We are a start-up with pilot customers waiting for help in their warehouses.
We need a wheeled-base humanoid robot that takes cartons from shelves and loads carts beside people.

1. It carries 5 kg in each hand with the arm stretched out, and 10 kg in both.
2. It picks from shelves 700 to 1,500 mm high, with its palms at least 150 mm ahead of its base. At 1,200 mm our shelves are deep: 400 mm there.
3. With arms hanging it passes an 800 mm doorway. It is no longer than 850 mm and no taller than 1,950 mm.
4. It weighs at most 75 kg with its battery, so that three people can lift it over a step.
5. It drives at 1.3 m/s or more. If power fails at full speed, it stops within 1 m on dry, level concrete.
6. It copes with ramps of 1 in 12, and with dips and humps of 10 mm.
7. It works 2 hours on a charge at an average draw of 1,000 W. The system is 48 V, for our 58 V, 25 A chargers.
8. A power failure must drop neither load nor body. Stop buttons are in reach from both sides, and a trapped person can be freed with the drives dead.
9. One person changes the battery with hand tools, without taking the robot apart.
10. No cable is open to snagging.
11. We need 40 a year, the first five at customers within six months. Our maker is a small machine shop with two fitters. All tooling together may cost 25,000 dollars.
12. Parts and making should stay under 60,000 dollars a robot.

## Design

**What the shelves ask of the arm**

A shoulder 1,413 mm up (301 + 330 + 355 + 427 with the leg straight) serves the top shelf. The arm measures 282 + 181 + 128 mm to its flange, and the palm's centre lies 98 mm further, so the reach is 689 mm. There 5 kg asks 5 × 9.81 × 0.689 = 34 N m of the shoulder. The arm's own weight adds an estimated 25 N m.

**A folding leg, not a lifting column**

On a column the shoulder stays above its foot. The ankle stands 357 mm behind the base's front edge, so the palm would get 689 − 357 = 332 mm past it, and the brief asks for 400. A hip joint on the column would cure that, but the column cannot move the hip back to balance the lean.

A leg with parallel ankle, knee and hip can. With the shoulder lowered to 1,200 mm, the torso leaning 20° and the hip 60 mm behind the ankle, the palm reaches 689 + 427 sin 20° − 357 − 60 = 418 mm. With 10 kg in the hands, the centre of mass is then an estimated 172 mm ahead of the base's middle. For the low shelf, 58° at the ankle and 110° at the knee bring the shoulder to 1,121 mm. The palm is then 188 mm ahead of the base at 700 mm.

**A base that stands without power**

A two-wheeled balancing base would be shorter, but it falls when power fails. This one stands on four casters fixed to the chassis, which touch the floor at least 280 mm ahead of and behind its middle. The controller must keep the loaded centre of mass between 180 mm ahead and 40 mm behind; some joint combinations outside that would tip the robot. So the safety controller works it out too, from both encoders of each joint, and counts 10 kg in the hands or none, whichever is worse. Past a limit it drops the contactors, and the brakes close. The drive wheels bear 2 × 140 N, 185 mm behind the front casters, so the rear ones lift at 280 − 280 × 185 / (96 × 9.81) = 225 mm. In front that leaves 225 − 180 = 45 mm to stop in; whether the brakes do so from full joint speed is to be tested. While the robot drives, it trips at 150 mm ahead already, and at 100 above 0.5 m/s: with the centre of mass an estimated 0.7 m up, the wheels' brakes act like a further 0.7 × 150 / (96 × 9.81) = 0.11 m of lean. That makes 0.21 m at the fast limit, barely enough, and 0.26 m at the slow one, where the rear casters would lift. Both limits must come in; how far is to be worked out.

Rigid drive wheels between four casters would hang free over a dip. So each Ø160 hub motor sits on a sprung rocker. Its wheel is 217 mm from the pivot, and ±3.5° gives 13 mm each way. The spring is pressed from 72 to 54.2 mm at 12.4 N/mm, which makes 221 N. Through the lever that is 221 × 111 / 217 = 113 N at the wheel, and about 140 N with the weight of wheel and rocker.

**One joint module in four sizes**

Seventeen complete bought actuators would take much of the 60,000 dollars. We buy strain wave gears, frameless motors, brakes and encoders, and turn the housings ourselves. One layout in four sizes lets two fitters learn one job.

I take a motor's lasting torque as 16 kPa × 2πr²L and the gear's efficiency as 0.70; the suppliers must confirm both.

- Shoulder: a Ø42 × 18 rotor gives 0.80 N m, times 120 × 0.70 = 67 N m. It is rated 64 and needs about 59.
- Elbow: Ø36 × 15 at 100:1 gives 34 N m. It needs about 27.
- Wrist: Ø30 × 9 at 100:1 gives 14 N m. It needs about 13, the thinnest margin in the arm.
- Leg: Ø74 × 15 at 160:1 gives 231 N m. The rating is 280 and the gear's average limit 316. At the edge of the balance limit the hip needs an estimated 253, so that pose can be held only briefly unless the motor bears 17.5 kPa.

**Forks and hollow joints**

The leg's hinges, and shoulder roll, elbow and wrist, are forks. The gear's crossed-roller bearing carries one cheek, and a ball bearing on the module's rear stub carries the other. A single cheek would put every sideways moment into one bracket. Shoulder pitch and the twist joints do hang on the crossed rollers alone.

Each module has a tube through its middle, 23 mm wide in the leg and 10.3 to 13.5 mm in the arms. In the leg, at shoulder pitch and in the twist joints the harness runs through these tubes, as loose, fine-stranded cores that bear twisting better than one stiff cable. At the arms' forks it passes through the module's rear stub instead, and a loose loop takes up the bending.

**Metal frames**

The leg's side plates are 12 mm 7075, milled from both sides. If one shank plate took the whole 450 N m peak at its windows, the stress would be 450,000 × 48 / 570,000 = 38 MPa. The same peak loads each end of the pedestal plate with 450 / 0.214 = 2.1 kN, and four M6 screws hold about 7 kN there by friction.

The arm brackets are milled 7075, except the wrist's, which is steel. On the shoulder and forearm brackets the cradle runs on round the module as a saddle, so that a moment across the hinge is not left to a flat ring. Chassis walls and bulkheads are laser-cut 6061; bent pieces are 5052.

**Covers without moulds**

There are almost 70 designs of printed cover, trim and rib. The tooling money would come to some 360 dollars for each, which buys no injection mould. They are printed in resin, most of them painted, and the long ones are parted to fit a printer.

The base's large covers are drafted trays, so they are thermoformed in ABS. Five tools make six covers, as the hatch is cut from a second pull on the hood's tool. The neck sleeve needs a small silicone mould.

**Power, stopping and freeing someone**

A 48 V, 42 Ah pack lies low at the rear. Two contactors in series cut the drives, and spring brakes then close. At the joints they hold 3.5 × 160 = 560 N m in the leg, and 120, 60 and 30 N m in the arms, each above its load. The fingers' lead screws lock themselves. The neck's bought actuators have brakes too, as the head would sink without: an estimated 0.6 kg at 0.1 m makes 0.6 N m. They hold 1.5 N m, so that a push of (1.5 + 0.6) / 0.125 = 17 N at the brow, plus the gear's friction, still moves the head by hand.

Stop buttons sit at the hood's left rear and right front. A safety edge surrounds the base. It guards only docking speed; above that the lidars must stop the robot before contact. Those drawn have no stated safety rating, so scanners rated to protect people must replace them. Safety beside the moving arms isn't shown; their speeds and forces are to be worked out. To free someone, a selector names one joint and a hold-to-run button opens its brake, with the contactors proved open.

Computers, cameras, lidars, casters and the five-fingered hands are bought.

**Building and opening it**

The rear bulkhead is the datum. The finished shank and its pedestal go against it. The front bulkhead then closes up to the pedestal, with room round its M5 screws, so the plates' length tolerance does no harm. Running gear and lower covers follow, then thigh, torso, head and arms. The hood is open behind and slides on from the front at the end.

For the battery, four screws free the hatch, two the plug and four the pack, which lifts out to the rear.

**Check against the brief**

1. Payload: missed in the grip. The elbow carries it by calculation, if its motor reaches the assumed torque. Shoulder (64 against 59 N m) and wrist (14 against 13) are too close for estimates, and the hip's full lean (231 against 253) can't last: lighter arms or stronger motors are needed. To be tested are the hip's full lean and the grip, as the four fingertips of a hand press with only 4 × 0.9 / 0.083 = 43 N. To carry 5 kg, or 49 N, that takes friction of 0.57 on both sides and leaves no reserve, so a stronger hand is needed, but no heavier one, as the wrist has little torque to spare.
2. Shelves: met by geometry, with 188 mm at the low shelf, about 326 at the top one and 418 at 1,200 mm. Balance with 10 kg is to be tested, as at 1,200 mm it lies near its limit.
3. Size: met. It is about 630 mm wide over the elbow caps, 756 long and 1,763 tall with the leg straight.
4. Mass: missed. The estimate is 86.3 kg: base 36.1, leg 18.0, torso and head 13.4, arms 18.8. It takes a fourth person. 11.3 kg must come off, plus what the other changes add. The plates, an estimated 15 kg in all, can't give that alone, so covers and modules must give too; how much is to be worked out. The arms come first: 5 kg off the base's middle would put the centre of mass at 1,200 mm at 172 × 96 / 91 = 181 mm, just past its limit.
5. Speed: met, 1.5 m/s at 180 rpm. Stopping: 2 × 6 N m / 0.08 m = 150 N on 96 kg gives 0.72 m, if friction reaches 0.5, and leaves 0.19 s for the brakes to close. To be tested.
6. Floors: missed at sharp edges. 13 mm of wheel travel meets gradual dips and humps. A sharp 10 mm edge may stop the 50 mm casters and is to be tested. Only about 30% of the weight is on the drive wheels, so a 1 in 12 ramp needs friction of about 0.3. By calculation that is met on a dry ramp, but a wet one may not hold the robot, so the drive wheels must bear more, without tipping it sooner. Until that is worked out, wet ramps must be barred to it. Larger casters must cure the edge; the rim makes them stand further in, so the balance limits are to be worked out again.
7. Energy: 48 × 42 = 2,016 Wh against 2,000, just met with a new pack, but missed once it ages by 1%. A larger, heavier one is needed; how long must it last the buyer? A charge takes about 1.7 h.
8. Power failure: met for joints and head, as the brakes hold them, if the supplier confirms that the neck's brake fits into the 52 mm long actuator. For the load it stays open until the hands are stronger, and for the body's balance while driving until the limits have come in. Freeing: missed in part. It works for joints and wheels while the battery is live, not for the fingers: that takes a rescue battery and hands with a manual release. Where that battery sits, how it is switched in and how it is kept charged are to be worked out. Stop buttons: missed in part. They are in reach from both sides, but only about 200 mm up, so one must stoop; two more must go on the torso, with their leads through the leg. Their seats in the curved shells and the leads' room in the harness are to be worked out. The stop circuit is to be proved on each robot.
9. Battery: met in layout. The pack weighs 10.5 kg.
10. Cables: met, none runs outside.
11. Volume and tooling: short-lead processes and six simple tools serve this. Tooling and dates are not costed or planned yet, nor the hours two fitters need for 40 robots with 680 modules a year.
12. Price: not costed. The shared module, printed covers and cut plate serve it.

The wrist bracket has a sharp step with an estimated 239 MPa, while 7075 bears only about 160 MPa over 500 million reversals. The module lies 0.5 mm away and leaves no room for more radius or metal, so this bracket is 42CrMo4, quenched and tempered to 1,000 MPa. As milled, that bears about 1,000 × 0.5 × 0.7 = 350 MPa. It costs about 0.2 kg in each arm. The step is still the first place to watch in an endurance run.

To be done before release, as the model that follows has none of these changes: casters, hands, both batteries, stop buttons, scanners, wheel load, balance limits, joint torque and mass.

design.py (build123d, millimetres) builds the pieces and their assembly, and ends with product, the parts list, where each made piece names the folder of its shop programs. Its other words: bodies: what moves as one, the first standing still; joins: how the copies of a body hold; joints: a tree, each at 0 in the pose drawn; stops: copies that meet at the end of a range; loops: pins that close a linkage; couples: gears, screws, belts and cables; rolls: how it runs on the floor; springs: their two ends; cables: drawn only; order: each copy with the way it comes from, and how far; show: about six seconds of the product at work; along: threaded on before the wire is fixed; bends: pressed aside as the other moves; yearly: how many are made in a year; spec: the ratings, loads, sizes and flows of such a product; drives: what moves each axis; tools: tool points with their payload; tolerances: datums, sizes and fits that matter, by piece. Part 1 of 6:

FILE: design.py
"""It faces -y; its left arm is at +x."""

import math
from bisect import bisect
from collections import defaultdict, namedtuple
from contextlib import contextmanager
from functools import cache
from itertools import accumulate

from build123d import *


# ---------------------------------------------------------------- skeleton
ANKLE_Y, ANKLE_Z = -21, 301
SHANK, THIGH = 330, 355
SHOULDER_X, SHOULDER_Z = 236, 427  # from the hip
UPPER_ARM, FOREARM = 282, 181
UPPER_SEAM, LOWER_SEAM, FLANGE_Z = 182, 127, 128  # twist joints, below shoulder, elbow and wrist
NECK_Y, NECK_Z, NOD_Z = -7, 480, 610  # from the hip
ANKLE_ANGLE, KNEE_ANGLE, HIP_ANGLE = 14.5, 22.5, 8
ARM_BACK, ARM_OUT, ARM_TWIST, ELBOW_ANGLE, FLANGE_TWIST = 5.5, 2.5, 6, 11.5, 16
ANKLE_RANGE, KNEE_RANGE, HIP_RANGE = (-10, 75), (0, 115), (-15, 95)  # knee and hip bend until calf and belly near the thigh's web
# The leg's joints move together. The controller keeps the centre of mass, load included, between 180 in front of the base's middle and 40 behind it;
# within 150 in front while it drives or stands on a ramp, and within 100 above 0.5 m/s. The safety controller works it out too, and drops the contactors past each of these limits, as the wheels' brakes then close as well
ELBOW_RANGE, WRIST_RANGE = (0, 120), (-95, 95)  # as far as the forks' scoops let them

# ---------------------------------------------------------------- covers
WALL = 2.2  # printed shells
ARM_WALL = 2
BOND = 0.15  # adhesive under trims and pads
BOSS_FLOOR, ACCESS_D = 2.5, 9
SEAM = 0.3  # between two shells
GROOVE, GROOVE_DEPTH = 1.2, 0.8  # styling lines
MAGNET_D, MAGNET_T = 8, 1  # pairs that hold the pads over the shells' screws

# Base, in plan: half width, half length and corner radius; front and sides are bowed.
BASE_W, BASE_L, BASE_CORNER, FRONT_BOW, SIDE_BOW = 297, 371, 60, 1000, 4500
PAN_Z, RIM_Z, INSET_Z, SKIRT_Z, DECK_Z, BAND_Z, BAND_TOP = 20, 44, 52, 64, 110, 123, 168
FORMED = 2.2  # wall of the thermoformed covers
RING_W, FRAME_IN = 11, (6, 22)  # inner edge of the rim; edges of the frame behind it
RIM_OUT, FASCIA_T = 7, (1.5, 3.5)  # the safety edge stands out of the outline, ahead of every hard cover; the fascia stands out of the skirt, least at its foot
BAND_IN, BAND_CORNER = 35, 82
HOOD_Z, HOOD_CREASE, HOOD_WALL = 166, 222, 2.5
HOOD_IN = (23, 34)  # drawn in from the rim, below and at the crease
HOOD_FRONT, HOOD_PEAK = (-288, 262), (162, 354)  # y, z of the sloping top's ends
HOOD_TOP_W, HOOD_EDGE = (240, 199), 28
TROUGH_W, TROUGH_Z, TROUGH_END, TROUGH_R = 125, 189, 108, 30
HATCH_W, HATCH_R, LEDGE_X, RIB_T, RIBS_Y = 166, 10, (146, 180), 3, (-176, 165)  # the rear hatch and what carries the hood
STOP_Y, STOP_Z = (196, 222), 197  # on the left behind, on the right in front
LIDAR_AT, LIDAR_D, LIDAR_RIM = (245, -306.5), 34, 119  # the dome stands on a bright rim
CHEEK_R, CHEEK_OUT, CHEEK_FLOOR, CHEEK_DOME, SILL_BLEND = 97, 121, 208, 28, 8

# Rows of a skin: height, half width, front, back, fullness in front and behind (2 is an ellipse).
SHANK_ROWS = [(-88, 71, -88, 88, 4.6, 4.6), (40, 72, -85, 85, 4.4, 4.4), (95, 82, -82, 82, 4.2, 4.2), (122, 86, -81, 84, 4.2, 4.2), (160, 89, -81, 106, 4.4, 4.4),
              (235, 91, -85, 106, 4.6, 4.4), (290, 80, -90, 94, 4.4, 4.2), (422, 73, -92, 92, 4.2, 4.2)]
SHANK_ENDS = ((88, 0), (92, 0))
PLATE_IN, PLATE_OUT = 46, 58  # side plates of shank and spine
FLAT_W = PLATE_OUT + WALL
LEDGE_Z, CALF_W = 240, 73
KNEE_SWEEP = [(-40, 260), (-40, 243), (130, 160), (130, 260)]  # flattened where the thigh folds over it
THIGH_ROWS = [(-85, 117, -85, 85, 5, 5), (50, 119, -86, 86, 5, 5), (140, 124, -89, 89, 4.8, 4.8), (240, 126, -91, 91, 4.4, 4.4), (310, 125, -91, 91, 4.1, 4.1), (446, 122, -91, 91, 4, 4)]
THIGH_ENDS = ((85, 0.16), (91, 0.36))
FORK_W, LINER = 75, 3
HIP_GAP = [(-130, 254), (130, 254), (130, 480), (-130, 480)]
KNEE_GAP = [(-130, -120), (130, -120), (130, 158), (-130, 189)]
THIGH_RIBS_Z = (204, 236)
THIGH_SPLIT, LEG_SPLIT = 126, 4  # shells of the leg's whole length don't fit the printer
TONGUE_R = 98
TONGUE = [(-TONGUE_R, -TONGUE_R, TONGUE_R), (TONGUE_R, -TONGUE_R, TONGUE_R), (TONGUE_R, 30, 60), (72, 70, 30), (66, 110), (-80, 110), (-87, 72, 60), (-TONGUE_R, 24, 90)]
TORSO_ROWS = [(50, 99, -84, 80, 3.6, 2.8), (120, 103, -84, 82, 3.4, 2.7), (170, 109, -85, 85, 3.2, 2.6), (260, 130, -88, 98, 3, 2.4), (340, 148, -91, 116, 3, 2.4),
              (392, 154, -92, 123, 3, 2.4), (445, 161, -86, 124, 2.9, 2.4), (480, 164, -75, 118, 2.8, 2.4), (538, 164, -70, 112, 2.8, 2.4)]
TORSO_TOP = (46, 0.55)
TORSO_W = 152
BELLY_Z, CHEST_Z = 77, 350  # the torso's shells are parted to fit the printer
YOKE_LINE = [(0, 502), (98, 502, 45), (136, 452), (170, 372)]
HIP_CUT = [(-120, 100), (-66, 124, 40), (-10, 110, 150), (50, 80), (120, 66), (120, 0), (-120, 0)]
HEAD_ROWS = [(550, 38, -86, 40, 2, 2.3), (582, 51, -98, 58, 1.9, 2.3), (622, 62, -101, 72, 1.9, 2.3), (662, 69, -101, 83, 2.1, 2.3), (696, 71, -98, 86, 2.4, 2.3), (777, 70, -95, 85, 2.5, 2.3)]
HEAD_TOP = (72, 1)
FACE_Y = -93
JAW_CUT = [(-130, 560), (-70, 565, 60), (10, 598), (120, 670), (120, 500), (-130, 500)]

# Arm links lie along +z from their hinge, whose axis is x.
Fork = namedtuple("Fork", "rows radius inner outer drum scoops scoop_r")
Drum = namedtuple("Drum", "rows radius half clear")
UPPER_FORK = Fork([(22, 54, -41, 41, 3, 3), (56, 53.5, -43, 43, 3, 3), (105, 50, -48, 48, 2.5, 2.5), (150, 50, -50, 50, 2.1, 2.1), (181.5, 50.5, -50.5, 50.5, 2, 2)], 53, 41.5, 56, 53.5, (), 0)
ELBOW_FORK = Fork([(22, 51.6, -44, 44, 3.2, 3.2), (54, 51.6, -47, 47, 3, 3), (78, 51, -49, 49, 2.3, 2.3), (99.5, 50, -50, 50, 2, 2)], 50, 40.5, 52, 47.5, (ELBOW_RANGE[1],), 46)
WRIST_FORK = Fork([(18, 44.4, -39, 39, 2.8, 2.8), (52, 44.4, -43, 43, 2.6, 2.6), (78, 43, -43, 43, 2.1, 2.1), (114, 41, -41, 41, 2, 2), (127, 39.5, -39.5, 39.5, 2, 2)], 41, 35, 45, 39, WRIST_RANGE, 43.6)
SHOULDER_DRUM = Drum([(-12, 38, -36, 49, 4, 4), (24, 44, -41, 67, 4, 3), (54, 51, -42, 81, 4, 2.7), (81, 56, -44, 91, 4, 2.5)], 52, 40, 54.5)
ELBOW_DRUM = Drum([(0, 45, -41, 41, 2.3, 2.3), (60, 45, -44, 44, 2.1, 2.1), (126.5, 43, -43, 43, 2, 2)], 46, 39, 52)
WRIST_DRUM = Drum([(0, 38, -34, 34, 2.2, 2.2), (26, 41.5, -39, 39, 2.1, 2.1), (53.5, 42.8, -42.8, 42.8, 2, 2)], 37.5, 33.5, 42.5)

# ---------------------------------------------------------------- inside
PITCH = {2: 0.4, 3: 0.5, 4: 0.7, 5: 0.8, 6: 1, 8: 1.25}
CLEAR = {2: 2.4, 3: 3.4, 4: 4.5, 5: 5.5, 6: 6.6, 8: 9}  # ISO 273, medium
HEAD = {2: 3.8, 3: 5.5, 4: 7, 5: 8.5, 6: 10, 8: 13}  # ISO 4762
SINK = {3: 6, 4: 7.5, 5: 9.5, 6: 10.5, 8: 14}
LEAD_IN, PLAY, TIGHT = 0.4, 0.04, 0.03  # chamfer of a seat; what comes off a pilot; what is added to a pressed seat
SLIP = 0.025  # of an H7 bearing seat, for retaining compound
PROUD, RECESS = 2.5, 1.5  # an output ring stands out of its bearing, and sits in its link

Ball = namedtuple("Ball", "name bore outer width")
B6701, B6702, B6704, B6705 = Ball("6701", 12, 18, 4), Ball("6702", 15, 21, 4), Ball("6704", 20, 27, 4), Ball("6705", 25, 32, 4)
B6706, B6707, B6807, B6908 = Ball("6706", 30, 37, 4), Ball("6707", 35, 44, 5), Ball("6807", 35, 47, 7), Ball("6908", 40, 62, 12)

# Strain wave gears of the ultra-flat CSD series: size, diameter and length of the cup, width of the teeth, ratio, and the limits of average and of repeated peak torque.
Gear = namedtuple("Gear", "size cup length teeth ratio average peak")
CSD17, CSD20, CSD25, CSD40 = Gear(17, 43, 12.5, 5, 100, 27, 37), Gear(20, 51, 14, 6, 100, 34, 57), Gear(25, 64, 17, 7, 120, 75, 117), Gear(40, 102, 27, 11, 160, 316, 453)
# A rear cover's hollow stub: its bearing, the diameter and length of its shoulder, its bore; and the gate in its side: width, corner radius, and edges from the cover's back.
Stub = namedtuple("Stub", "bearing d stand bore")
Gate = namedtuple("Gate", "width radius low high")
WEB, PILOT, SPIGOT, ROLLER = 2, 2, 2.5, 2  # a housing's web and its pilot in the gear; an end shield's spigots; depth of the rollers' groove
# Flutes round an arm's motor housing: the wall under them, the radius of their ends, the angle from those to the next hole, and the flange that is left at the gear
FLUTE_WALL, FLUTE_R, FLUTE_GAP, FLUTE_FLANGE = 2.5, 6.5, 16, 5
# The wave washer behind a rotor's rear bearing: its room and free height, its turns and waves; and by bearing, its wire's thickness and width and its force in N.
SPRING_ROOM, SPRING_FREE, SPRING_TURNS, SPRING_WAVES = 3, 5.2, 3, 4
SPRING_WIRE = {B6704: (0.3, 1.8, 37), B6705: (0.35, 1.8, 33), B6807: (0.5, 3, 52)}
# A spring-applied brake: its diameter and thickness, how far it reaches into the end shield, and the thicknesses of its counter plate and its disc.
Brake = namedtuple("Brake", "d thickness nest plate disc")
BRAKE_GAP, NEST_D = 0.2, 94  # on each side of the open disc; the leg's end shield is hollowed for its brake
PIN_ANGLE, PIN_OUT, PIN_FIT = 45, 4, 0.02  # dowels: their place on the bolt circle, how far they stand out, and what a reamed hole is under or over them
DOWELS = {3: 12, 4: 12, 6: 16}  # diameter: length
# Diamond pins are as long as the dowels, or shorter at an arm's output. By diameter: that length, and the length of the head with its undercut.
OUTPUT_PINS, DIAMOND_HEADS = {3: 8, 4: 10}, {3: 4, 4: 4, 6: 6}
DIAMOND_LAND, DIAMOND_FLANK, DIAMOND_UNDER = 1, 30, 0.01  # the width of the head's two lands, the slope of its flanks, and what it is under the shank
DIAMOND_TIP, DIAMOND_UNDERCUT = 0.5, (1, 0.3)  # the head's chamfer; length and depth of the undercut


class Module(namedtuple("Module", "size d length circle screw ring out_circle out_screw nose_d nose rated peak watts count "
                                  "gear ring_depth tie stator winding stack rotor sunk shield bearing brake tube tube_bearing eye floor stub gate", defaults=[None] * 17)):
    """A rotary module, named by its type number. Its axis is z; the output face is at z = 0 and the rest lies below. Its gate and its board's socket look along -x.
    sunk is the depth of the groove for the front end winding in the housing's web, and shield the thickness of the end shield behind the rear one."""
    mount = property(lambda m: -PROUD - m.nose)
    cup_z = property(lambda m: -m.ring_depth - m.gear.length)
    spline_z = property(lambda m: m.cup_z + m.gear.teeth)
    case_z = property(lambda m: m.cup_z - PILOT - 0.5)
    web_z = property(lambda m: m.case_z - WEB)
    hub_z = property(lambda m: m.web_z + m.bearing.width + 1)
    stator_z = property(lambda m: m.web_z + m.sunk - 0.5)
    stack_z = property(lambda m: m.stator_z - (m.winding - m.stack) / 2)
    shield_z = property(lambda m: m.stator_z - m.winding - 0.5)
    brake_z = property(lambda m: m.shield_z - m.shield)
    brake_d = property(lambda m: m.stator - 2.4)
    nest_z = property(lambda m: m.brake_z + m.brake.nest)
    rear_z = property(lambda m: m.nest_z + 1 + SPRING_ROOM)  # of the rear bearing
    boss_z = property(lambda m: m.rear_z + m.bearing.width)
    encoder_z = property(lambda m: m.nest_z - m.brake.thickness)
    tail_z = property(lambda m: m.encoder_z - 1.8)
    board_z = property(lambda m: m.encoder_z - 4.5)
    tie_z = property(lambda m: m.spline_z - 0.5 - m.tie)
    stub_z = property(lambda m: -m.length - m.stub.stand)
    board_screw = property(lambda m: 3 if m.size == 32 else 2)
    board_circle = property(lambda m: m.stator - 3 - 2 * m.board_screw)
    mount_holes = property(lambda m: ring_of(m.count, m.circle))
    rear_holes = property(lambda m: ring_of(m.count, m.circle, 180)[1:])  # the gate takes the sixth one's place
    tie_holes = property(lambda m: ring_of(m.count, m.circle, 30))
    out_holes = property(lambda m: ring_of(m.count, m.out_circle))
    case_pin = property(lambda m: ring_of(1, m.circle, PIN_ANGLE))
    shield_pin = property(lambda m: ring_of(1, m.circle, PIN_ANGLE + 180))
    out_pin = property(lambda m: ring_of(1, m.out_circle, 30))
    pin_depth = property(lambda m: DOWELS[m.screw] - PIN_OUT)
    board_holes = property(lambda m: ring_of(3, m.board_circle, 30))
    lead_hole = property(lambda m: ring_of(1, m.board_circle - 1, 300))
    tube_ends = property(lambda m: (m.board_z + 0.5, -1))
    lead_hole_d = property(lambda m: 6 if m.size == 32 else 4)
    wire_d = property(lambda m: 2.2 if m.size == 32 else 1.5)
    ways = property(lambda m: {20: 2, 32: 3}.get(m.size, 1))  # contacts of 6.5 A that share a pole of the board's plugs
    socket = property(lambda m: (-m.eye / 2 - (7.5 if m.size == 32 else 7), 0))
    motor_plug = property(lambda m: m.on_board(8, 0.5))
    signal_plug = property(lambda m: m.on_board(72, 0.35))

    def on_board(m, angle, share):
        """A place on the drive board, a share of the way from its eye to its rim."""
        return ring_of(1, m.eye + share * (m.stator - 1 - m.eye), angle)[0]


SIZE14 = Module(14, d=66, length=70, circle=58, screw=3, ring=42, out_circle=34, out_screw=3, nose_d=48, nose=5.5, rated=14, peak=35, watts=80, count=6,
                gear=CSD17, ring_depth=11, tie=45, stator=50, winding=16, stack=9, rotor=30, sunk=2.5, shield=5, bearing=B6704, brake=Brake(47.6, 8, 0, 1.3, 1.5),
                tube=(12.7, 10.3), tube_bearing=B6701, eye=11, floor=2.5, stub=Stub(B6706, 32, 0.5, 25), gate=Gate(16, 4.2, -0.5, 8.5))
SIZE17 = Module(17, d=76, length=77, circle=68, screw=3, ring=50, out_circle=40, out_screw=4, nose_d=57, nose=6, rated=34, peak=57, watts=150, count=6,
                gear=CSD20, ring_depth=11, tie=50, stator=60, winding=22, stack=15, rotor=36, sunk=2.5, shield=3, bearing=B6704, brake=Brake(57.6, 9, 0, 1.3, 1.5),
                tube=(12.7, 10.3), tube_bearing=B6701, eye=11, floor=2.5, stub=Stub(B6707, 37, 4.5, 30), gate=Gate(16, 4.2, -4.5, 4.5))
SIZE20 = Module(20, d=88, length=83, circle=79, screw=4, ring=58, out_circle=47, out_screw=5, nose_d=66, nose=7, rated=64, peak=113, watts=300, count=6,
                gear=CSD25, ring_depth=11, tie=55, stator=70, winding=25, stack=18, rotor=42, sunk=2.5, shield=3, bearing=B6705, brake=Brake(67.6, 9, 0, 1.3, 1.5),
                tube=(15.875, 13.475), tube_bearing=B6702, eye=14, floor=2.5, stub=Stub(B6707, 37, 0.5, 30), gate=Gate(16, 4.2, -0.5, 8.5))
SIZE32 = Module(32, d=140, length=108, circle=127, screw=6, ring=92, out_circle=74, out_screw=8, nose_d=108, nose=12, rated=280, peak=450, watts=700, count=6,
                gear=CSD40, ring_depth=15, tie=70, stator=115, winding=23, stack=15, rotor=74, sunk=0, shield=8.5, bearing=B6807, brake=Brake(82, 17, 6, 2.5, 2.5),
                tube=(25.4, 23), tube_bearing=B6705, eye=26, floor=4.5, stub=Stub(B6908, 46, 30.5, 28), gate=Gate(22, 6.5, -10.5, 5.5))
NECK = Module(11, d=52, length=52, circle=44, screw=3, ring=30, out_circle=22, out_screw=3, nose_d=34, nose=5.5, rated=3, peak=8, watts=30, count=4)
BOARD, SPACER_D, CABLE_HOLE, BASE_HOLE = 1.6, 98, 16, 22

# Single cores, fine-stranded in FEP, by their outside diameters: 16, 10, 4, 2.5, 1.5 and 0.5 mm2.
MAIN_D, UPPER_POWER_D, LEG_POWER_D, ARM_POWER_D, HAND_POWER_D, WIRE_D = 7.5, 5.3, 3.4, 2.7, 2.3, 1.5
# Cables: the leg's 24 V and CAN, its Ethernet, an arm's 24 V and CAN, a camera's micro-coax, a lamp's lead, and the base's signal and power cables.
LEG_BUS_D, ETHERNET_D, ARM_BUS_D, CAMERA_D, LEAD_D, SIGNAL_D, POWER_D = 5, 4.5, 3, 3, 2, 4, 6
CABLE_BUSHES = {5: (4, 3), 7: (6, 8), 10: (8, 13), 16: (12, 5.5), 22: (18, 8)}  # hole: bore and length
# The coupler board in each upper arm: its size, its height in the link and its spacers; its holes and sockets, in its own plane.
ARM_COUPLER, COUPLER_Z, COUPLER_LIFT = (72, 36), 75, 5
COUPLER_HOLES = [(-10, -12), (10, -12), (0, 13)]
COUPLER_PLUGS = {"power": (25, 5), "bus": (25, -8), "twist": (0, 1), "lower arm": (-23, 1), "hand": (-25, -11)}
# Cleats of an arm's harness: the window's width and height, how far its middle stands off the face, and the two screws; the harness runs along x.
Cleat = namedtuple("Cleat", "width height stand holes")
ARM_CLEAT, HARNESS_POST = Cleat(9.6, 6.6, 7.5, [(0, -9.5), (0, 9.5)]), Cleat(9.6, 6.6, 26, [(-8, 0), (8, 0)])
CLEAT_FOOT, POST_Y, SHOULDER_POST_Z, FOREARM_CLEAT_X = 3, 25, 80, -21

# Arm brackets: module on the hinge; plate and its thicker body, from x to x; half width of the neck; far face of the base, its thickness and radius; the module there;
# side of the cover screws; for a fork, the half width of its far cheek at the base and the size of the two dowels there; and how far a saddle stands out of the ring.
Bracket = namedtuple("Bracket", "hinge plate body neck reach base radius twist back cheek saddle", defaults=[None, 0])
SHOULDER_BRACKET = Bracket(SIZE20, (33, 40), (26, 40), 26, 103, 10, 33, SIZE20, 1, saddle=5)
UPPER_BRACKET = Bracket(SIZE20, (41, 49), (34, 46), 18, UPPER_SEAM + 2 * RECESS - SIZE17.length, 12, 40, SIZE17, -1, (18, 5))
ELBOW_BRACKET = Bracket(SIZE17, (40, 47), (33, 44), 18, UPPER_ARM - UPPER_SEAM, 10, 32, SIZE17, 1, (16, 4))
FOREARM_BRACKET = Bracket(SIZE17, (33, 39), (20, 39), 18, LOWER_SEAM + 2 * RECESS - SIZE14.length, 7.5, 35, SIZE14, -1, saddle=4)
WRIST_BRACKET = Bracket(SIZE14, (27.5, 33), (20, 33), 18, FOREARM - LOWER_SEAM, 9.5, 30, SIZE14, 1)
FLANGE_BRACKET = Bracket(SIZE14, (34, 39.5), (34, 39.5), 14, FLANGE_Z + 2 * RECESS - SIZE14.length, 9.5, 35, SIZE14, -1, (16, 4))
NECK_BRACKET = Bracket(NECK, (22, 27.5), (22, 27.5), 15, NOD_Z - NECK_Z, 7, 20, NECK, 1)
# A saddle: how far it reaches behind the ring, where its tips end, its blend into the neck, and the gap that it leaves over the body for the base's screws and their key
SADDLE_DEPTH, SADDLE_TIP, SADDLE_BLEND, SADDLE_GAP = 13, 13, 7, 34
BODY_Z = (56, 64)  # where a fork's body begins, clear of the drum, and where its plate ends
COVER_SCREW_X, FLARE = 11, 10
CHEEK_SCREW_Y, CHEEK_GRIP, CHEEK_SINK, CHEEK_PIN_L = 4.75, 2.6, 8, 12  # a far cheek's two M4 screws, and the length of its dowels
CHEEK_PIN_ZONE = 0.015  # position tolerance of their holes
SHOULDER_SCREWS_Z = (58, 72)

# Leg and torso frame
SIDE_IN, SIDE_OUT, SIDE_R = FORK_W + LINER, FORK_W + LINER + 12, 56  # thigh and pedestal plates
CHEEK_IN = SIDE_IN - WALL
LEG_OUTPUT = PLATE_IN - SIZE32.mount
HUB_R, SHANK_WAIST, SPINE_W, SPINE_TOP = 71, 48, 45, 376
SHANK_SCREWS = [(y, z) for z in (78, SHANK - 74) for y in (-30, 30)]
TONGUE_SCREWS = [(-30, 76), (30, 76)]
BRIDGE = (-30, 30, 210, 246)  # y and z
BRIDGE_SCREWS, BRIDGE_PINS = [(y, z) for y in (-20, 20) for z in (218, 238)], [(0, 228)]
CLEAT_WINDOW, CLEAT_HOLES, THIGH_CLEATS_Z, PEDESTAL_CLEAT_Z = (18.5, 3, 14), (-15, 15), (108, 251), -127  # the window's width, floor and roof
HARNESS_WAY, LEG_COUPLER_Z = 30, SHANK / 2  # a slot in the rear plates, from the module to the first window
THIGH_SCREW_Y, THIGH_SCREWS_Z, KNEE_SCREWS = 30, (196, 296), [(-30, 108), (30, 108)]
FRAME_T, FRAME_Z, FRAME_W = 6.35, (336, 472), 132
SPINE_X = (PLATE_IN + PLATE_OUT) / 2
FRAME_SCREWS_Z, TIE_SCREWS_Z, BELLY_SCREWS_Z, BACK_SCREWS_Z = (346, 366), (224, 250), (114, 165), (140, 300)
SHOULDER_SCREWS = [(x, SHOULDER_Z + z) for x in (-125, 125) for z in (-34, 34)]
CHEST_SCREWS = [(x, z) for x in (-68, 68) for z in (404, 456)]
NECK_SCREWS, YOKE_SCREWS = [(x, y) for x in (-62, 62) for y in (-48, 48)], [(-74, 30), (74, 30)]
COMPUTER_SCREWS = [(x, z) for x in (-44, 44) for z in (392, 458)]
CHEST_EYE, BELLY_EYE, HEAD_EYE, BASE_EYE = 365, 237, 710, 75
BEZEL_Y = {CHEST_EYE: -93.8, BELLY_EYE: -89.6, HEAD_EYE: FACE_Y - 2, BASE_EYE: 1.5 - BASE_L}  # their faces
EYE_W, EYE_H, COLLAR, CAMERA_HOLES, SPACER_L = 80, 20, 2, 45, 6
TORSO_SPLIT, HEAD_SPLIT = 10, 8
HEAD_FRAME_Y, HEAD_SCREW_X, FACE_SCREW_Z, SKULL_SCREW_Z = (-60, 45), 15, 685, 656
THIN, HEAD_T, FLOOR_T, WALL_T, BULKHEAD_T, CASTER_T = 1.9, 4.76, 4.76, 9.53, 12.7, 6.35  # stock sheet and plate

# Chassis
FLOOR_Z = PAN_Z + FORMED
FLOOR_TOP, WALL_X, WALL_L, WALL_TOP = FLOOR_Z + FLOOR_T, 150, 304, BAND_TOP - FORMED
WALL_OUT = WALL_X + WALL_T
PEDESTAL_L, BULKHEAD_TOP = 107, TROUGH_Z - WALL
BULKHEAD_Y = [ANKLE_Y + way * (PEDESTAL_L + BULKHEAD_T / 2) for way in (-1, 1)]
PEDESTAL_X, PEDESTAL_SCREWS_Z, BULKHEAD_SCREWS_Z = (SIDE_IN + SIDE_OUT) / 2, (42, 82, 122, 162), (36, 100, 146)
PEDESTAL_PINS_Z, PEDESTAL_PIN_DEPTH, PEDESTAL_LIFT = (62, 142), 10, 1
WALL_FEET, BULKHEAD_FEET, BAND_SCREWS_Y = (-280, -170, 170, 280), (-45, 45), (-230, 230)
FLOOR_L, LINER_SCREW_X = 338, 60
PAN_SCREWS = [(x, y) for x in (-132, 132) for y in (-325, -110, 325)]
# Four casters are fixed to the chassis, and it stands on them.
CASTER_X, CASTERS_Y, CASTER_D, CASTER_TRAIL, CASTER_HOLES, POST_L = 213, (-294, 294), 50, 14, 21, 40
CASTER_Z = BAND_Z - FORMED - POST_L - CASTER_T
BUMPER_Z, BUMPER_SCREW_Y, OUTRIGGER_Y = RIM_Z + 2, 321, (184, 214)  # the bumper frame's underside
SHELF_Y, CASTER_SCREWS, CASTER_SCREW_Z, CASTER_PLATE_T = 252, (-36, 0, 36), 103, 4
POST_AT, WASHER_T, WASHER_SQUEEZE = 200, 1, 0.15
AXLE_Y, WHEEL_D, WHEEL_X, HUB_CIRCLE = -95, 160, (184, 234), 40  # the axle lies under the loaded robot's centre of mass
# Each drive wheel leads a sprung rocker, which presses it down with 140 N in every pose. Its swing lets the wheel follow a hollow or a hump of 13 mm, or a ramp of 1 in 10.
ROCKER_X, ROCKER_TOP, PIVOT, ROCKER_STOP, ROCKER_SWING = (WALL_OUT + 3, WALL_OUT + 15), 110, (122, 56), (50, 56), 3.5
PIVOT_D, PIVOT_L, BUSH_D = 16, 20, 20
Coil = namedtuple("Coil", "wire outer coils free")
ROCKER_SPRING, SPRING_Y, SPRING_WASHER = Coil(2.5, 16, 13, 72), 11, (6.4, 18, 1.6)  # 12.4 N/mm; it stands on an ISO 7093 washer
SPRING_FOOT = ROCKER_TOP + SPRING_WASHER[2]
PERCH, PERCH_SCREWS = (30, 18), (-10, 10)  # the plate over the spring: its width and half length, and its screws along y
BATTERY, BATTERY_FOOT = (-140, 140, 112, 302, 136), 3.8  # x, y and height
BATTERY_SCREWS = [(x, y) for x in (-130, 130) for y in (140, 292)]
BATTERY_PLUG, PLUG_Y, PLUG_NOSE, PLUG_EAR = (64, 30, 26), 250, (48, 20, 14), 3  # on the pack's top, under the hatch: body and nose by length, width and height
PLUG_SCREWS = [(way * (BATTERY_PLUG[0] / 2 + 6), PLUG_Y) for way in (-1, 1)]
# Air comes in through the pan, beside the computer and behind the wheel driver, and a fan blows it out through the hatch.
INLET_W, SIDE_INLETS, FLOOR_INLETS = 9, (range(176, 257, 20), -238, -190), (range(-62, -7, 18), -26, 12)  # each x, and from y to y
FAN, FAN_T, FAN_BORE, FAN_HOLES, FAN_FLANGE, FAN_Y, COWL_DEPTH = 80, 25, 76, 71.5, 4, 245, 15
OUTLET_D, OUTLET_PITCH = 7, 9
Unit = namedtuple("Unit", "x y length width height")  # a boxed unit with an ear at each end in x
CONTACTORS = [Unit(x, 48, 42, 40, 56) for x in (-38, 38)]
UNITS = {"Motion computer": Unit(-68, -212, 130, 104, 52), "Safety controller": Unit(-88, -296, 84, 40, 62), "Converter": Unit(88, -294, 84, 46, 26),
         "Wheel driver": Unit(0, -82, 116, 72, 34), "Inertial unit": Unit(40, 0, 30, 30, 14), "Braking resistor": Unit(-120, -20, 24, 130, 26),
         "Trunk terminal": Unit(120, 45, 28, 76, 26), "Brake supply": Unit(120, -86, 28, 60, 26)}
FUSE, RADIO, LEG_COUPLER, BULKHEAD_UNIT_Z = Unit(0, 0, 44, 24, 26), Unit(0, 0, 44, 24, 18), Unit(0, 0, 40, 50, 22), 168  # on the bulkheads and in the shank
POWER_BOARD, POWER_BOARD_AT, STANDOFF_L = (110, 90), (82, -208), 10
POWER_BOARD_HOLES = [(x * (POWER_BOARD[0] / 2 - 5), y * (POWER_BOARD[1] / 2 - 5)) for x in (-1, 1) for y in (-1, 1)]
POWER_PLUGS = {"plus": (-36, 12), "minus": (-36, -12), "trunk": (-8, 30), "wheels": (22, 30), "standby": (42, 6), "converter": (22, -30)}
BASE_CAMERA_Y = -329

# Hands: bought, with six lead-screw drives; seen from outside.
RING_D, RING_T, SPIGOT_D, SPIGOT_L, WRIST_CAMERA_X, HAND_CLOCK = 68, 8, 24, 14, -43, 20
WRIST_CAMERA_SCREWS = [(-49, -7), (-49, 7)]
NECK_D, NECK_L, KNUCKLE_Z, FINGER_PITCH = 38, 22, 117, 19
PALM_ROWS = [(NECK_L, 22, -25, 25, 2.8, 2.8), (38, 20.5, -33, 34, 3.4, 3.4), (60, 19, -39, 39, 4, 4), (103, 15, -39, 39, 4.5, 4.5)]
PHALANX, FINGER_END, CRANK, CRANK_ANGLE = 38, 45, 5.5, 50
FINGER_BEND, THUMB_BEND, THUMB_SLOPE, THUMB_SWING, THUMB_AT, THUMB_ARM = 2, 22, 68, 8, (-19, 27, 50), 14.5


# ================================================================ sketching
def outline(corners):
    """A face through corners (u, v) or (u, v, radius)."""
    points, ends = [Vector(*c[:2]) for c in corners], []
    for k, corner in enumerate(corners):
        here = points[k]
        if len(corner) < 3 or not corner[2]:
            ends.append((here, None, here))
            continue
        back, on = (points[k - 1] - here).normalized(), (points[(k + 1) % len(points)] - here).normalized()
        half = math.radians(back.get_angle(on)) / 2
        run = corner[2] / math.tan(half)
        ends.append((here + back * run, here + (back + on).normalized() * (corner[2] / math.sin(half) - corner[2]), here + on * run))
    edges = []
    for (start, middle, end), following in zip(ends, ends[1:] + ends[:1]):
        edges += [Edge.make_three_point_arc(start, middle, end)] if middle else []
        edges += [Edge.make_line(end, following[0])] if (end - following[0]).length > 1e-6 else []
    face = Face(Wire(edges))
    return face if face.normal_at().Z > 0 else -face


def grown(corners, by):
    """The same corners with every side moved outward."""
    points = [Vector(*c[:2]) for c in corners]
    turn = math.copysign(1, sum(a.cross(b).Z for a, b in zip(points, points[1:] + points[:1])))
    out = []
    for k, corner in enumerate(corners):
        a, b = (points[k] - points[k - 1]).normalized(), (points[(k + 1) % len(points)] - points[k]).normalized()
        na, nb = Vector(a.Y, -a.X) * turn, Vector(b.Y, -b.X) * turn
        moved = points[k] + (na + nb) * (by / (1 + na.dot(nb)))
        radius = corner[2] + by * turn * math.copysign(1, a.cross(b).Z) if len(corner) > 2 and corner[2] else 0
        out.append((moved.X, moved.Y, max(radius, 0)))
    return out


def both_sides(half):
    """An outline that is symmetric about u = 0, from its right half."""
    right = [c for c in half if c[0]]
    return right + [(-c[0], *c[1:]) for c in reversed(right)]


def oblong(u0, u1, v0, v1, radius=0):
    return [(u0, v0, radius), (u1, v0, radius), (u1, v1, radius), (u0, v1, radius)]


def stroke(a, b, width):
    """A slot with round ends about the points a and b."""
    a, b = Vector(*a), Vector(*b)
    on = (b - a).normalized() * (width / 2)
    out = Vector(-on.Y, on.X)
    return [(p.X, p.Y, width / 2) for p in (a - on - out, b + on - out, b + on + out, a - on + out)]


def ribbon(line, width):
    """A strip of that width along an open line of corners."""
    points = [Vector(*c[:2]) for c in line]
    ways = [(b - a).normalized() for a, b in zip(points, points[1:])]
    sides = ([], [])
    for corner, point, a, b in zip(line, points, ways[:1] + ways, ways + ways[-1:]):
        for side, by in zip(sides, (width / 2, -width / 2)):
            moved = point + Vector(a.Y + b.Y, -a.X - b.X) * (by / (1 + a.dot(b)))
            side.append((moved.X, moved.Y, corner[2] + by * math.copysign(1, a.cross(b).Z) if len(corner) > 2 else 0))
    return sides[0] + sides[1][::-1]


def disc(d, u=0, v=0):
    return Face(Wire.make_circle(d / 2, Plane((u, v, 0))))


def ring_of(count, diameter, start=0, u=0, v=0):
    """Points on a pitch circle."""
    return [(u + diameter / 2 * math.cos(a), v + diameter / 2 * math.sin(a)) for a in (math.radians(start + 360 * k / count) for k in range(count))]


def belt(circles):
    """The face that a belt encloses which runs anticlockwise round circles (u, v, radius)."""
    touches = []
    for (u0, v0, r0), (u1, v1, r1) in zip(circles, circles[1:] + circles[:1]):
        turn = math.atan2(v1 - v0, u1 - u0) - math.acos((r0 - r1) / math.hypot(u1 - u0, v1 - v0))
        touches.append(turn)
    at = lambda c, a: Vector(c[0] + c[2] * math.cos(a), c[1] + c[2] * math.sin(a))
    edges = []
    for k, circle in enumerate(circles):
        start, sweep = touches[k - 1], (touches[k] - touches[k - 1]) % math.tau
        edges += [Edge.make_three_point_arc(at(circle, start), at(circle, start + sweep / 2), at(circle, start + sweep))] if circle[2] else []
        edges.append(Edge.make_line(at(circle, touches[k]), at(circles[(k + 1) % len(circles)], touches[k])))
    return Face(Wire(edges))

def keyhole(radius, centres, half, top, blend=12):
    """Discs at heights centres on a strip from the first of them to top, blended."""
    with BuildSketch() as shape:
        with Locations([(0, v) for v in centres]):
            Circle(radius)
        with Locations((0, (centres[0] + top) / 2)):
            Rectangle(2 * half, top - centres[0])
        fillet([v for v in shape.vertices() if abs(abs(v.X) - half) < 1e-6 and centres[0] < v.Y < top - 1e-6], blend)
    return shape.face()


def broken(profile):
    """A lathe profile (r, z) whose corners with a third number are chamfered by it."""
    out = []
    for k, corner in enumerate(profile):
        here = Vector(*corner[:2])
        for other in (profile[k - 1], profile[(k + 1) % len(profile)]) if len(corner) > 2 else ():
            point = here + (Vector(*other[:2]) - here).normalized() * corner[2]
            out.append((point.X, point.Y))
        out += [corner] * (len(corner) == 2)
    return out


def section(profile):
    """A lathe profile as a face in the XZ plane, to revolve about z."""
    return Plane.XZ * outline(broken(profile))


def collar(inner, outer, z0, z1):
    """The section of a plain ring, by its diameters."""
    return [(inner / 2, z0), (outer / 2, z0), (outer / 2, z1), (inner / 2, z1)]


def prism(shape, plane, start, end):
    face = shape if isinstance(shape, Face) else outline(shape)
    return Solid.extrude(plane.offset(start) * face, plane.z_dir * (end - start))


def along_x(shape, x0, x1):
    """An outline in (y, z), extruded."""
    return prism(shape, Plane.YZ, x0, x1)


def along_y(shape, y0, y1):
    """An outline in (x, z), extruded."""
    return prism(shape, Plane.XZ, -y1, -y0)


def along_z(shape, z0, z1):
    """An outline in (x, y), extruded."""
    return prism(shape, Plane.XY, z0, z1)


def block(x0, x1, y0, y1, z0, z1):
    return Solid.make_box(abs(x1 - x0), abs(y1 - y0), abs(z1 - z0), Plane((min(x0, x1), min(y0, y1), min(z0, z1))))


def rounded_x(shape, x0, x1, radius):
    """The same as along_x, with the edges of both end faces rounded."""
    solid = along_x(shape, x0, x1)
    ends = solid.faces().filter_by(Axis.X)
    return solid.fillet(radius, [edge for face in ends for edge in face.edges()])


def flipped(solid):
    return solid.mirror(Plane.YZ)


def pair(solid):
    return [solid, flipped(solid)]


def other_hand(piece):
    """The right-hand piece of a pair, from the left-hand one."""
    with BuildPart() as right:
        join(piece)
        mirror(about=Plane.YZ, mode=Mode.REPLACE)
    return right.part


def common(a, b):
    return Compound(a.intersect(b).solids())


def join(*solids):
    add(list(solids), clean=False)


def remove(*solids):
    add(list(solids), mode=Mode.SUBTRACT, clean=False)


def keep(solid):
    add(solid, mode=Mode.INTERSECT, clean=False)


# ================================================================ holes
X, Y, Z = Vector(1, 0, 0), Vector(0, 1, 0), Vector(0, 0, 1)


def on_x(points, x):
    return [Vector(x, u, v) for u, v in points]


def on_y(points, y):
    return [Vector(u, y, v) for u, v in points]


def on_z(points, z):
    return [Vector(u, v, z) for u, v in points]


def in_frame(at, points, z):
    """Points of a module's face, in the coordinates of the piece that it lies in."""
    return [(at * Pos(u, v, z)).position for u, v in points]


def axis_of(at):
    return (at * Pos(Z)).position - at.position


def rods(points, way, d, length):
    return [Solid.make_cylinder(d / 2, length, Plane(Vector(point), z_dir=way)) for point in points]


def drill(points, way, d, depth):
    remove(*rods(points, way, d, depth))


def tap(points, way, size, depth):
    """Blind threads, with the core hole that the tap runs out in."""
    drill(points, way, size, depth)
    drill(points, way, round(size - PITCH[size], 1), depth + 2.5 * PITCH[size])


def counterbore(points, way, size, depth, sunk):
    drill(points, way, CLEAR[size], depth)
    drill(points, way, SINK[size], sunk)


def countersink(points, way, size, depth):
    """For ISO 10642 heads."""
    drill(points, way, CLEAR[size], depth)
    remove(*[Solid.make_cone(1.12 * size, 0, 1.12 * size, Plane(point, z_dir=way)) for point in points])


def seat(point, way, d, depth):
    """A pilot bore with its lead-in."""
    drill([point], way, d, depth)
    remove(Solid.make_cone(d / 2 + LEAD_IN, d / 2 - LEAD_IN, 2 * LEAD_IN, Plane(Vector(point), z_dir=way)))


def dowel_hole(points, way, d, depth, tight=False):
    """Reamed: a dowel is pressed into one piece and slides into the other."""
    drill(points, way, d + (-PIN_FIT if tight else PIN_FIT), depth)


def bosses(points, way, size, within, length=90):
    """Screw bosses that rise from points on the frame along way, up to a cover's wall, with a well for the head."""
    join(*[common(boss, within) for boss in rods(points, way, SINK[size] + 4.5, length)])
    wells = rods([point + way * BOSS_FLOOR for point in points], way, SINK[size] + 0.5, length)
    remove(*[hole.fuse(well) for hole, well in zip(rods(points, way, CLEAR[size], length), wells)])


# ================================================================ flowing skins
def cross_section(z, half, front, back, full_front, full_back):
    """A superellipse at height z, as a front and a rear spline."""
    middle, edges = (front + back) / 2, []
    for reach, power in ((back - middle, full_back), (front - middle, full_front)):
        fine = [(half * math.copysign(abs(math.cos(t)) ** (2 / power), math.cos(t)), middle + reach * (abs(math.sin(t)) ** (2 / power) if 0 < k < 240 else 0), z)
                for k, t in ((k, k * math.pi / 240) for k in range(241))]
        run = [0, *accumulate(map(math.dist, fine, fine[1:]))]
        spots = [(bisect(run, s := run[-1] * k / 12) - 1, s) for k in range(1, 12)]
        points = [fine[0], *(tuple(p + (q - p) * (s - run[i]) / (run[i + 1] - run[i]) for p, q in zip(fine[i], fine[i + 1])) for i, s in spots), fine[-1]]
        ways = [Vector(0, math.copysign(run[-1] / 12, way * reach), 0) for way in (1, -1)]
        edges.append(Edge.make_spline([Vector(p) for p in points], ways, parameters=list(range(13)), scale=False))
    return Wire(edges)


def closing(row, depth, taper):
    """Rows that close an end over depth: a barrel about x at taper 0, a dome at taper 1."""
    z, half, front, back, *full = row
    middle = (front + back) / 2
    return [(z + depth * (1 - math.sqrt(1 - f * f)), half * (1 - taper * (1 - f)), middle + (front - middle) * f, middle + (back - middle) * f, *full)
            for f in (0.12, 0.2, 0.3, 0.4, 0.5, 0.6, 0.7, 0.8, 0.87, 0.93, 0.97, 0.99, 1)]


def evenly(rows, pace):
    """Rows at steps that are even for pace, on curves through the given ones that never overshoot them."""
    steps = [math.hypot(b[0] - a[0], max(abs(v - u) for u, v in zip(a[1:4], b[1:4]))) for a, b in zip(pace, pace[1:])]
    rates = [[(v - u) / h for u, v in zip(a, b)] for a, b, h in zip(rows, rows[1:], steps)]
    slopes = [rates[0], *([2 * p * q / (p + q) if p * q > 0 else 0 for p, q in zip(a, b)] for a, b in zip(rates, rates[1:])), rates[-1]]
    out, count = [], min(max(round(sum(steps) / 18), 7), 32)
    for i in range(count):
        s, k = i * sum(steps) / (count - 1), 0
        while k < len(steps) - 1 and s > steps[k]:
            s, k = s - steps[k], k + 1
        t, h = s / steps[k], steps[k]
        out.append([(1 + 2 * t) * (1 - t) ** 2 * a + t * (1 - t) ** 2 * h * p + t * t * (3 - 2 * t) * b + t * t * (t - 1) * h * q
                    for a, b, p, q in zip(rows[k], rows[k + 1], slopes[k], slopes[k + 1])])
    return out


@cache
def lofted(rows):
    return Solid.make_loft([cross_section(*row) for row in rows])


def skin(rows, inset=0.0, start=None, end=None):
    """A smooth solid through rows. inset moves its surface inward (outward if negative); start and end, (depth, taper), close it."""
    def slope(k, i):
        a, b = rows[max(k - 1, 0)], rows[min(k + 1, len(rows) - 1)]
        return math.hypot(1, (b[i] - a[i]) / (b[0] - a[0]))

    def laid(by):
        out = [(r[0], r[1] - by * slope(k, 1), r[2] + by * slope(k, 2), r[3] - by * slope(k, 3), *r[4:]) for k, r in enumerate(rows)]
        for way, how in ((1, start), (-1, end)):
            first, *rest = out[::way]
            first = (first[0] + way * (by if how else -0.2 * (by > 0)), *first[1:])
            out = ((closing(first, way * (how[0] - by), how[1]) if how else [first]) + rest)[::way]
        return out

    return lofted(tuple(map(tuple, evenly(laid(inset), laid(0)))))


def overlay(body, patch, height):
    """A plate that follows a skin within the patch, on a film of adhesive."""
    return common(body(-height), patch).cut(body(-BOND))


def magnet_seats(body, points, way):
    """Where pairs of magnets meet between a skin and its pad, seen along way from points; each z looks outward."""
    hits = [max(body.find_intersection_points(Axis(point, way)), key=lambda hit: hit[0].dot(way)) for point in points]
    return [Plane(point + normal * (BOND / 2), z_dir=normal) for point, normal in hits]


def magnet_pockets(seats):
    """The same cut serves shell and pad."""
    remove(*[Solid.make_cylinder(MAGNET_D / 2 + 0.1, 2 * MAGNET_T, plane.offset(-MAGNET_T)) for plane in seats])


def styling_line(body, patch):
    return patch.cut(body(GROOVE_DEPTH))


def slanted_line(body, line):
    """The same along a line that is drawn at 45 degrees to the front, on both sides."""
    return pair(styling_line(body, along_y(ribbon(line, GROOVE), -250, 0).rotate(Axis.Z, 45)))


def footprint(inset, z=0.0, corner=None):
    """The base's outline, drawn in by inset."""
    radius = corner or BASE_CORNER - inset
    front, side = FRONT_BOW - inset, SIDE_BOW - inset
    a, b = Vector(0, BASE_L - FRONT_BOW), Vector(BASE_W - SIDE_BOW, 0)
    apart, way = (b - a).length, (b - a).normalized()
    run = (apart ** 2 + (front - radius) ** 2 - (side - radius) ** 2) / (2 * apart)
    centre = a + way * run + Vector(way.Y, -way.X) * math.sqrt((front - radius) ** 2 - run ** 2)
    to_front, to_side = (centre - a).normalized(), (centre - b).normalized()
    p, m, q = centre + to_side * radius, centre + (to_front + to_side).normalized() * radius, centre + to_front * radius
    at = lambda point, sx, sy: Vector(point.X * sx, point.Y * sy, z)
    end, flank = Vector(0, BASE_L - inset), Vector(BASE_W - inset, 0)
    points = [at(flank, 1, 1), *(at(v, 1, 1) for v in (p, m, q)), at(end, 1, 1), *(at(v, -1, 1) for v in (q, m, p)), at(flank, -1, 1),
              *(at(v, -1, -1) for v in (p, m, q)), at(end, 1, -1), *(at(v, 1, -1) for v in (q, m, p))]
    return Wire([Edge.make_three_point_arc(points[k - 1], points[k], points[k + 1]) for k in range(0, 16, 2)])


def plan_loft(*levels):
    """A ruled solid through outlines of the base, each (inset, z) or (inset, z, corner radius)."""
    return Solid.make_loft([footprint(*level) for level in levels], ruled=True)


@cache
def hood_body(inset=0.0):
    """Upright sides, shoulders that lean in, and a top that rises to the rear; every edge is rounded."""
    (y0, z0), (y1, z1), (w0, w1) = HOOD_FRONT, HOOD_PEAK, HOOD_TOP_W
    rise = math.atan2(z1 - z0, y1 - y0)
    slope = Plane((0, y0, z0), x_dir=(1, 0, 0), z_dir=(0, -math.sin(rise), math.cos(rise))).offset(-inset)
    front, rear, side = 0.25 * inset, math.hypot(y1 - y0, z1 - z0) - 0.45 * inset, 0.58 * inset
    top = slope * outline([(w1 - side, rear, 50 - inset / 2), (side - w1, rear, 50 - inset / 2), (side - w0, front, 70 - inset / 2), (w0 - side, front, 70 - inset / 2)])
    rings = [footprint(HOOD_IN[0] + inset, HOOD_Z - 10, 72 - inset), footprint(HOOD_IN[1] + 0.93 * inset, HOOD_CREASE - inset / 2, 68 - inset), top.outer_wire()]
    rings = [Wire(sorted(r.edges(), key=lambda e: (math.atan2(e.center().Y - r.center().Y, e.center().X) + 0.3) % math.tau)) for r in rings]
    solid = Solid.make_loft(rings, ruled=True)
    solid = solid.fillet(HOOD_EDGE - inset, solid.faces().sort_by(Axis.Z)[-1].edges())
    return solid.fillet(HOOD_EDGE - inset, [e for e in solid.edges() if all(abs(v.Z - HOOD_CREASE) < inset + 0.01 for v in e.vertices())])


@cache
def shank_skin(inset=0.0):
    return skin(SHANK_ROWS, inset, *SHANK_ENDS)


@cache
def shank_body(inset=0.0):
    """The shank, flattened where the thigh's fork and the ankle's cheeks pass."""
    ledge = along_y(grown([(FLAT_W, LEDGE_Z + 8), (110, LEDGE_Z - 6), (110, 450), (FLAT_W, 450)], inset), -140, 140)
    ankle = along_x(belt([(0, 0, CHEEK_R + 4 + inset), (-110, -30, CHEEK_R + 4 + inset)]), CALF_W - inset, 110)
    sweep = along_x(grown(KNEE_SWEEP, inset), CALF_W - inset, 110)
    return shank_skin(inset).cut(*pair(ledge.fuse(sweep).solid())).cut(*pair(ankle))


@cache
def thigh_skin(inset=0.0):
    return skin(THIGH_ROWS, inset, *THIGH_ENDS)


@cache
def fork_gap(hip, more=0.0):
    """The room between the thigh's cheeks, at the hip or at the knee."""
    return rounded_x(grown(HIP_GAP if hip else KNEE_GAP, more), -FORK_W - more, FORK_W + more, 24 + more)


@cache
def torso_skin(inset=0.0):
    return skin(TORSO_ROWS, inset, end=TORSO_TOP)


@cache
def torso_body(inset=0.0):
    """The torso, with a flat where each shoulder turns."""
    return torso_skin(inset).cut(*pair(block(TORSO_W - inset, 200, -200, 200, 0, 600)))


@cache
def tongue_body(inset=0.0):
    solid = along_x(grown(TONGUE, -inset), -FLAT_W + inset, FLAT_W - inset)
    edges = [e for f in solid.faces().filter_by(Axis.X) for e in f.edges() if e.center().Z < 100]
    return solid.fillet(9 - inset, edges)


@cache
def head_skin(inset=0.0):
    """An egg with a flat face."""
    return skin(HEAD_ROWS, inset, end=HEAD_TOP).cut(block(-90, 90, -130, FACE_Y + inset, 500, 800))


def fork_body(fork, inset=0.0):
    """A tube that swells into two cheeks, scooped where the next link swings. With inset: the room in it."""
    gap = fork.inner - (2 if inset else 0)
    tube = skin(fork.rows, inset).cut(block(-gap, gap, -80, 80, -10, fork.drum + inset))
    for bend in fork.scoops:
        tube = tube.cut(*rods([(0, 0, 0)], (-Z).rotate(Axis.X, -bend), 2 * (fork.scoop_r + inset), 150))
    cheek = along_x(disc(2 * (fork.radius - inset)), fork.inner - (1 if inset else 0), fork.outer - inset)
    if not inset:
        cheek = cheek.fillet(2, cheek.faces().sort_by(Axis.X)[-1].edges())
    return tube.fuse(*pair(cheek))


def drum_body(drum, inset=0.0):
    """A drum on a tube, cut back where the fork's cheeks pass. With inset: the room in it."""
    past = 30 * bool(inset)
    solid = skin(drum.rows, inset).fuse(along_x(disc(2 * (drum.radius - inset)), -drum.half - past, drum.half + past))
    return solid if inset else solid.cut(*pair(along_x(disc(2 * drum.clear), drum.half, 80)))


# ================================================================ the pose
ANKLE = Pos(0, ANKLE_Y, ANKLE_Z)
SHANK_AT = ANKLE * Rot(X=ANKLE_ANGLE)
THIGH_AT = SHANK_AT * Pos(Z=SHANK) * Rot(X=-KNEE_ANGLE)
TORSO_AT = THIGH_AT * Pos(Z=THIGH) * Rot(X=HIP_ANGLE)


def arm_frames(side):
    """The six links of the left (1) or right (-1) arm, each with its origin on its hinge, and the flange."""
    pitched = TORSO_AT * Pos(side * SHOULDER_X, 0, SHOULDER_Z) * Rot(X=ARM_BACK)
    shoulder = pitched * Plane((0, 0, 0), x_dir=(0, -side, 0), z_dir=(-side, 0, 0)).location
    hanging = pitched * Rot(Y=-side * ARM_OUT)
    upper = hanging * Plane((0, 0, 0), x_dir=(0, -side, 0), z_dir=(0, 0, -1)).location
    elbow = hanging * Pos(Z=-UPPER_ARM) * Rot(Z=-side * ARM_TWIST)
    fore = elbow * Rot(X=180 - ELBOW_ANGLE)
    body = fore * Pos(Z=FOREARM)
    return shoulder, upper, elbow, fore, body * Rot(X=180), body, body * Pos(Z=FLANGE_Z) * Rot(Z=-side * FLANGE_TWIST)


# ================================================================ standard parts
def make_screw(standard, size, length):
    """ISO 4762 cap, ISO 7380 button and ISO 10642 countersunk screws, and the pan head for plastics."""
    r, tip = size / 2, 0.12 * size
    shank = [(0, -length), (r - tip, -length), (r, tip - length)]
    head, top, key = {"ISO4762": ([(r, 0), (HEAD.get(size, 0) / 2, 0), (HEAD.get(size, 0) / 2, size, 0.1 * size)], size, 0.8 * size),
                      "ISO7380": ([(r, 0), (0.95 * size, 0), (0.95 * size, 0.08 * size), (0.75 * size, 0.36 * size), (0.4 * size, 0.55 * size)], 0.55 * size, 0.63 * size),
                      "ISO10642": ([(r, -0.62 * size), (1.12 * size, 0)], 0, 0.6 * size),
                      "TAPPING": ([(r, 0), (2.75, 0), (2.75, 1.4), (1.8, 2.4)], 2.4, 2)}[standard]
    with BuildPart() as screw:
        revolve(section(shank + head + [(0, top)]), Axis.Z)
        with BuildSketch(Plane.XY.offset(top)):
            RegularPolygon(key / 2, 6, major_radius=False)
        extrude(amount=-0.4 * size, mode=Mode.SUBTRACT)
    return screw.part


def make_ring(inner, outer, height):
    """Spacers, washers and magnets, standing on z = 0."""
    with BuildPart() as ring:
        revolve(section(collar(inner, outer, 0, height)), Axis.Z)
    return ring.part


def make_dowel(d, length):
    """ISO 2338, standing on z = 0."""
    with BuildPart() as dowel:
        revolve(section([(0, 0), (d / 2, 0, 0.1 * d), (d / 2, length, 0.1 * d), (0, length)]), Axis.Z)
    return dowel.part


def make_diamond_pin(d, length):
    """A round shank on z = 0, an undercut, and a head that is relieved along x: it bears only on two lands, which look along y"""
    (neck, undercut), shank, r, half = DIAMOND_UNDERCUT, length - DIAMOND_HEADS[d], (d - DIAMOND_UNDER) / 2, DIAMOND_LAND / 2
    head, root, land = shank + neck, d / 2 - undercut, math.sqrt(r * r - half * half)
    waist = half + land * math.tan(math.radians(DIAMOND_FLANK))
    with BuildPart() as pin:
        revolve(section([(0, 0), (d / 2, 0, 0.1 * d), (d / 2, shank), (root, shank), (root, head), (r, head), (r, length, DIAMOND_TIP), (0, length)]), Axis.Z)
        remove(*pair(along_z([(waist, 0), (half, land), (d, land), (d, -land), (half, -land)], shank, length)))
    return pin.part


def make_cable_bush(hole):
    """Bonded into a hole, to keep a cable off its edges."""
    r, (bore, length) = hole / 2 - PLAY, CABLE_BUSHES[hole]
    with BuildPart() as bush:
        revolve(section([(bore / 2, 0, 0.15), (r, 0, 0.15), (r, length, 0.15), (bore / 2, length, 0.15)]), Axis.Z)
    return bush.part


def make_cable_cleat():
    """Grips the leg's harness, which runs along y, and stands on z = 0."""
    width, floor, roof = CLEAT_WINDOW
    with BuildPart() as cleat:
        join(along_y(both_sides([(19, 0), (19, floor), (width / 2 + 2, floor), (width / 2 + 2, roof + 2, 3)]), -4, 4))
        remove(along_y(oblong(-width / 2, width / 2, floor, roof, 1), -4, 4))
        drill(on_z([(x, 0) for x in CLEAT_HOLES], 0), Z, CLEAR[3], floor)
    return cleat.part


def make_arm_cleat(cleat):
    """Snaps shut round an arm's harness, which runs along x, and stands on z = 0."""
    half, low, high = cleat.width / 2, cleat.stand - cleat.height / 2, cleat.stand + cleat.height / 2
    with BuildPart() as saddle:
        join(along_z(stroke(*cleat.holes, 6), 0, CLEAT_FOOT), along_x(both_sides([(half + 1.5, 0), (half + 1.5, high + 1.5, 2)]), -2.5, 2.5))
        remove(along_x(oblong(-half, half, low, high, 1), -3, 3))
        drill(on_z(cleat.holes, 0), Z, CLEAR[3], CLEAT_FOOT)
    return saddle.part


def make_arm_coupler():
    """Shares an arm's 48 V among five fused outlets, and passes on the bus, the release line and the hand's 24 V. Parts on the upper face."""
    with BuildPart() as board:
        with BuildSketch():
            RectangleRounded(*ARM_COUPLER, 3)
            with Locations(COUPLER_HOLES):
                Circle(1.6, mode=Mode.SUBTRACT)
        extrude(amount=BOARD)
    return board.part


def make_bearing(ball, outer):
    """One ring of a sealed deep-groove ball bearing. The outer one carries the seals, and the balls as a ridge that runs in the inner one's groove"""
    land, middle, groove = (ball.bore + 0.38 * (ball.outer - ball.bore)) / 2, ball.width / 2, 0.7
    fit_r, free_r = (ball.outer / 2, land + 0.08) if outer else (ball.bore / 2, land)
    with BuildPart() as ring:
        revolve(section([(free_r, 0), (fit_r, 0, 0.25), (fit_r, ball.width, 0.25), (free_r, ball.width), (free_r, middle + groove), (free_r - groove, middle), (free_r, middle - groove)]), Axis.Z)
    return ring.part


def make_standoff(size, length, across):
    with BuildPart() as post:
        with BuildSketch():
            RegularPolygon(across / 2, 6, major_radius=False)
            Circle(size / 2, mode=Mode.SUBTRACT)
        extrude(amount=length)
    return post.part


def make_insert():
    with BuildPart() as insert:
        revolve(section(collar(4, 5, -6, 0)), Axis.Z)
    return insert.part


# ================================================================ the rotary module, in four sizes
def make_output_bearing(m):
    """The gear's aluminium case, with its mounting pilot and the steel outer race of the crossed-roller bearing."""
    r, room, roller = m.ring / 2 + 0.1, m.gear.cup / 2 + 0.75, 1.2 + ROLLER - m.ring_depth  # the rollers are a ridge in it
    with BuildPart() as ring:
        revolve(section([(r + 1.9, -PROUD), ((m.nose_d - PLAY) / 2, -PROUD, LEAD_IN), ((m.nose_d - PLAY) / 2, m.mount), (m.d / 2, m.mount, LEAD_IN), (m.d / 2, m.spline_z),
                         (room, m.spline_z), (room, -m.ring_depth - 1.5), (r, -m.ring_depth), (r, roller - ROLLER), (r - ROLLER, roller), (r, roller + ROLLER),
                         (r, -PROUD - 3), (r + 1.9, -PROUD - 3)]), Axis.Z)
        drill(on_z(m.mount_holes, m.mount), -Z, m.screw, m.mount - m.spline_z - 0.5)
        dowel_hole(on_z(m.case_pin, m.mount), -Z, m.screw, m.pin_depth, tight=True)
    return ring.part


def make_output_ring(m):
    """Inner ring of the crossed-roller bearing, and the flange that the flexspline is screwed to."""
    r, bore, roller = (m.ring - PLAY) / 2, (m.tube[0] + 0.06) / 2, 1.2 + ROLLER - m.ring_depth
    with BuildPart() as ring:
        revolve(section([(bore, 0, LEAD_IN), (r, 0, LEAD_IN), (r, roller + ROLLER), (r - ROLLER, roller), (r, roller - ROLLER), (r, -m.ring_depth), (bore, -m.ring_depth)]), Axis.Z)
        drill(on_z(m.out_holes, 0), -Z, m.out_screw, m.ring_depth - 0.8)
        dowel_hole(on_z(m.out_pin, 0), -Z, m.screw, m.pin_depth)
    return ring.part
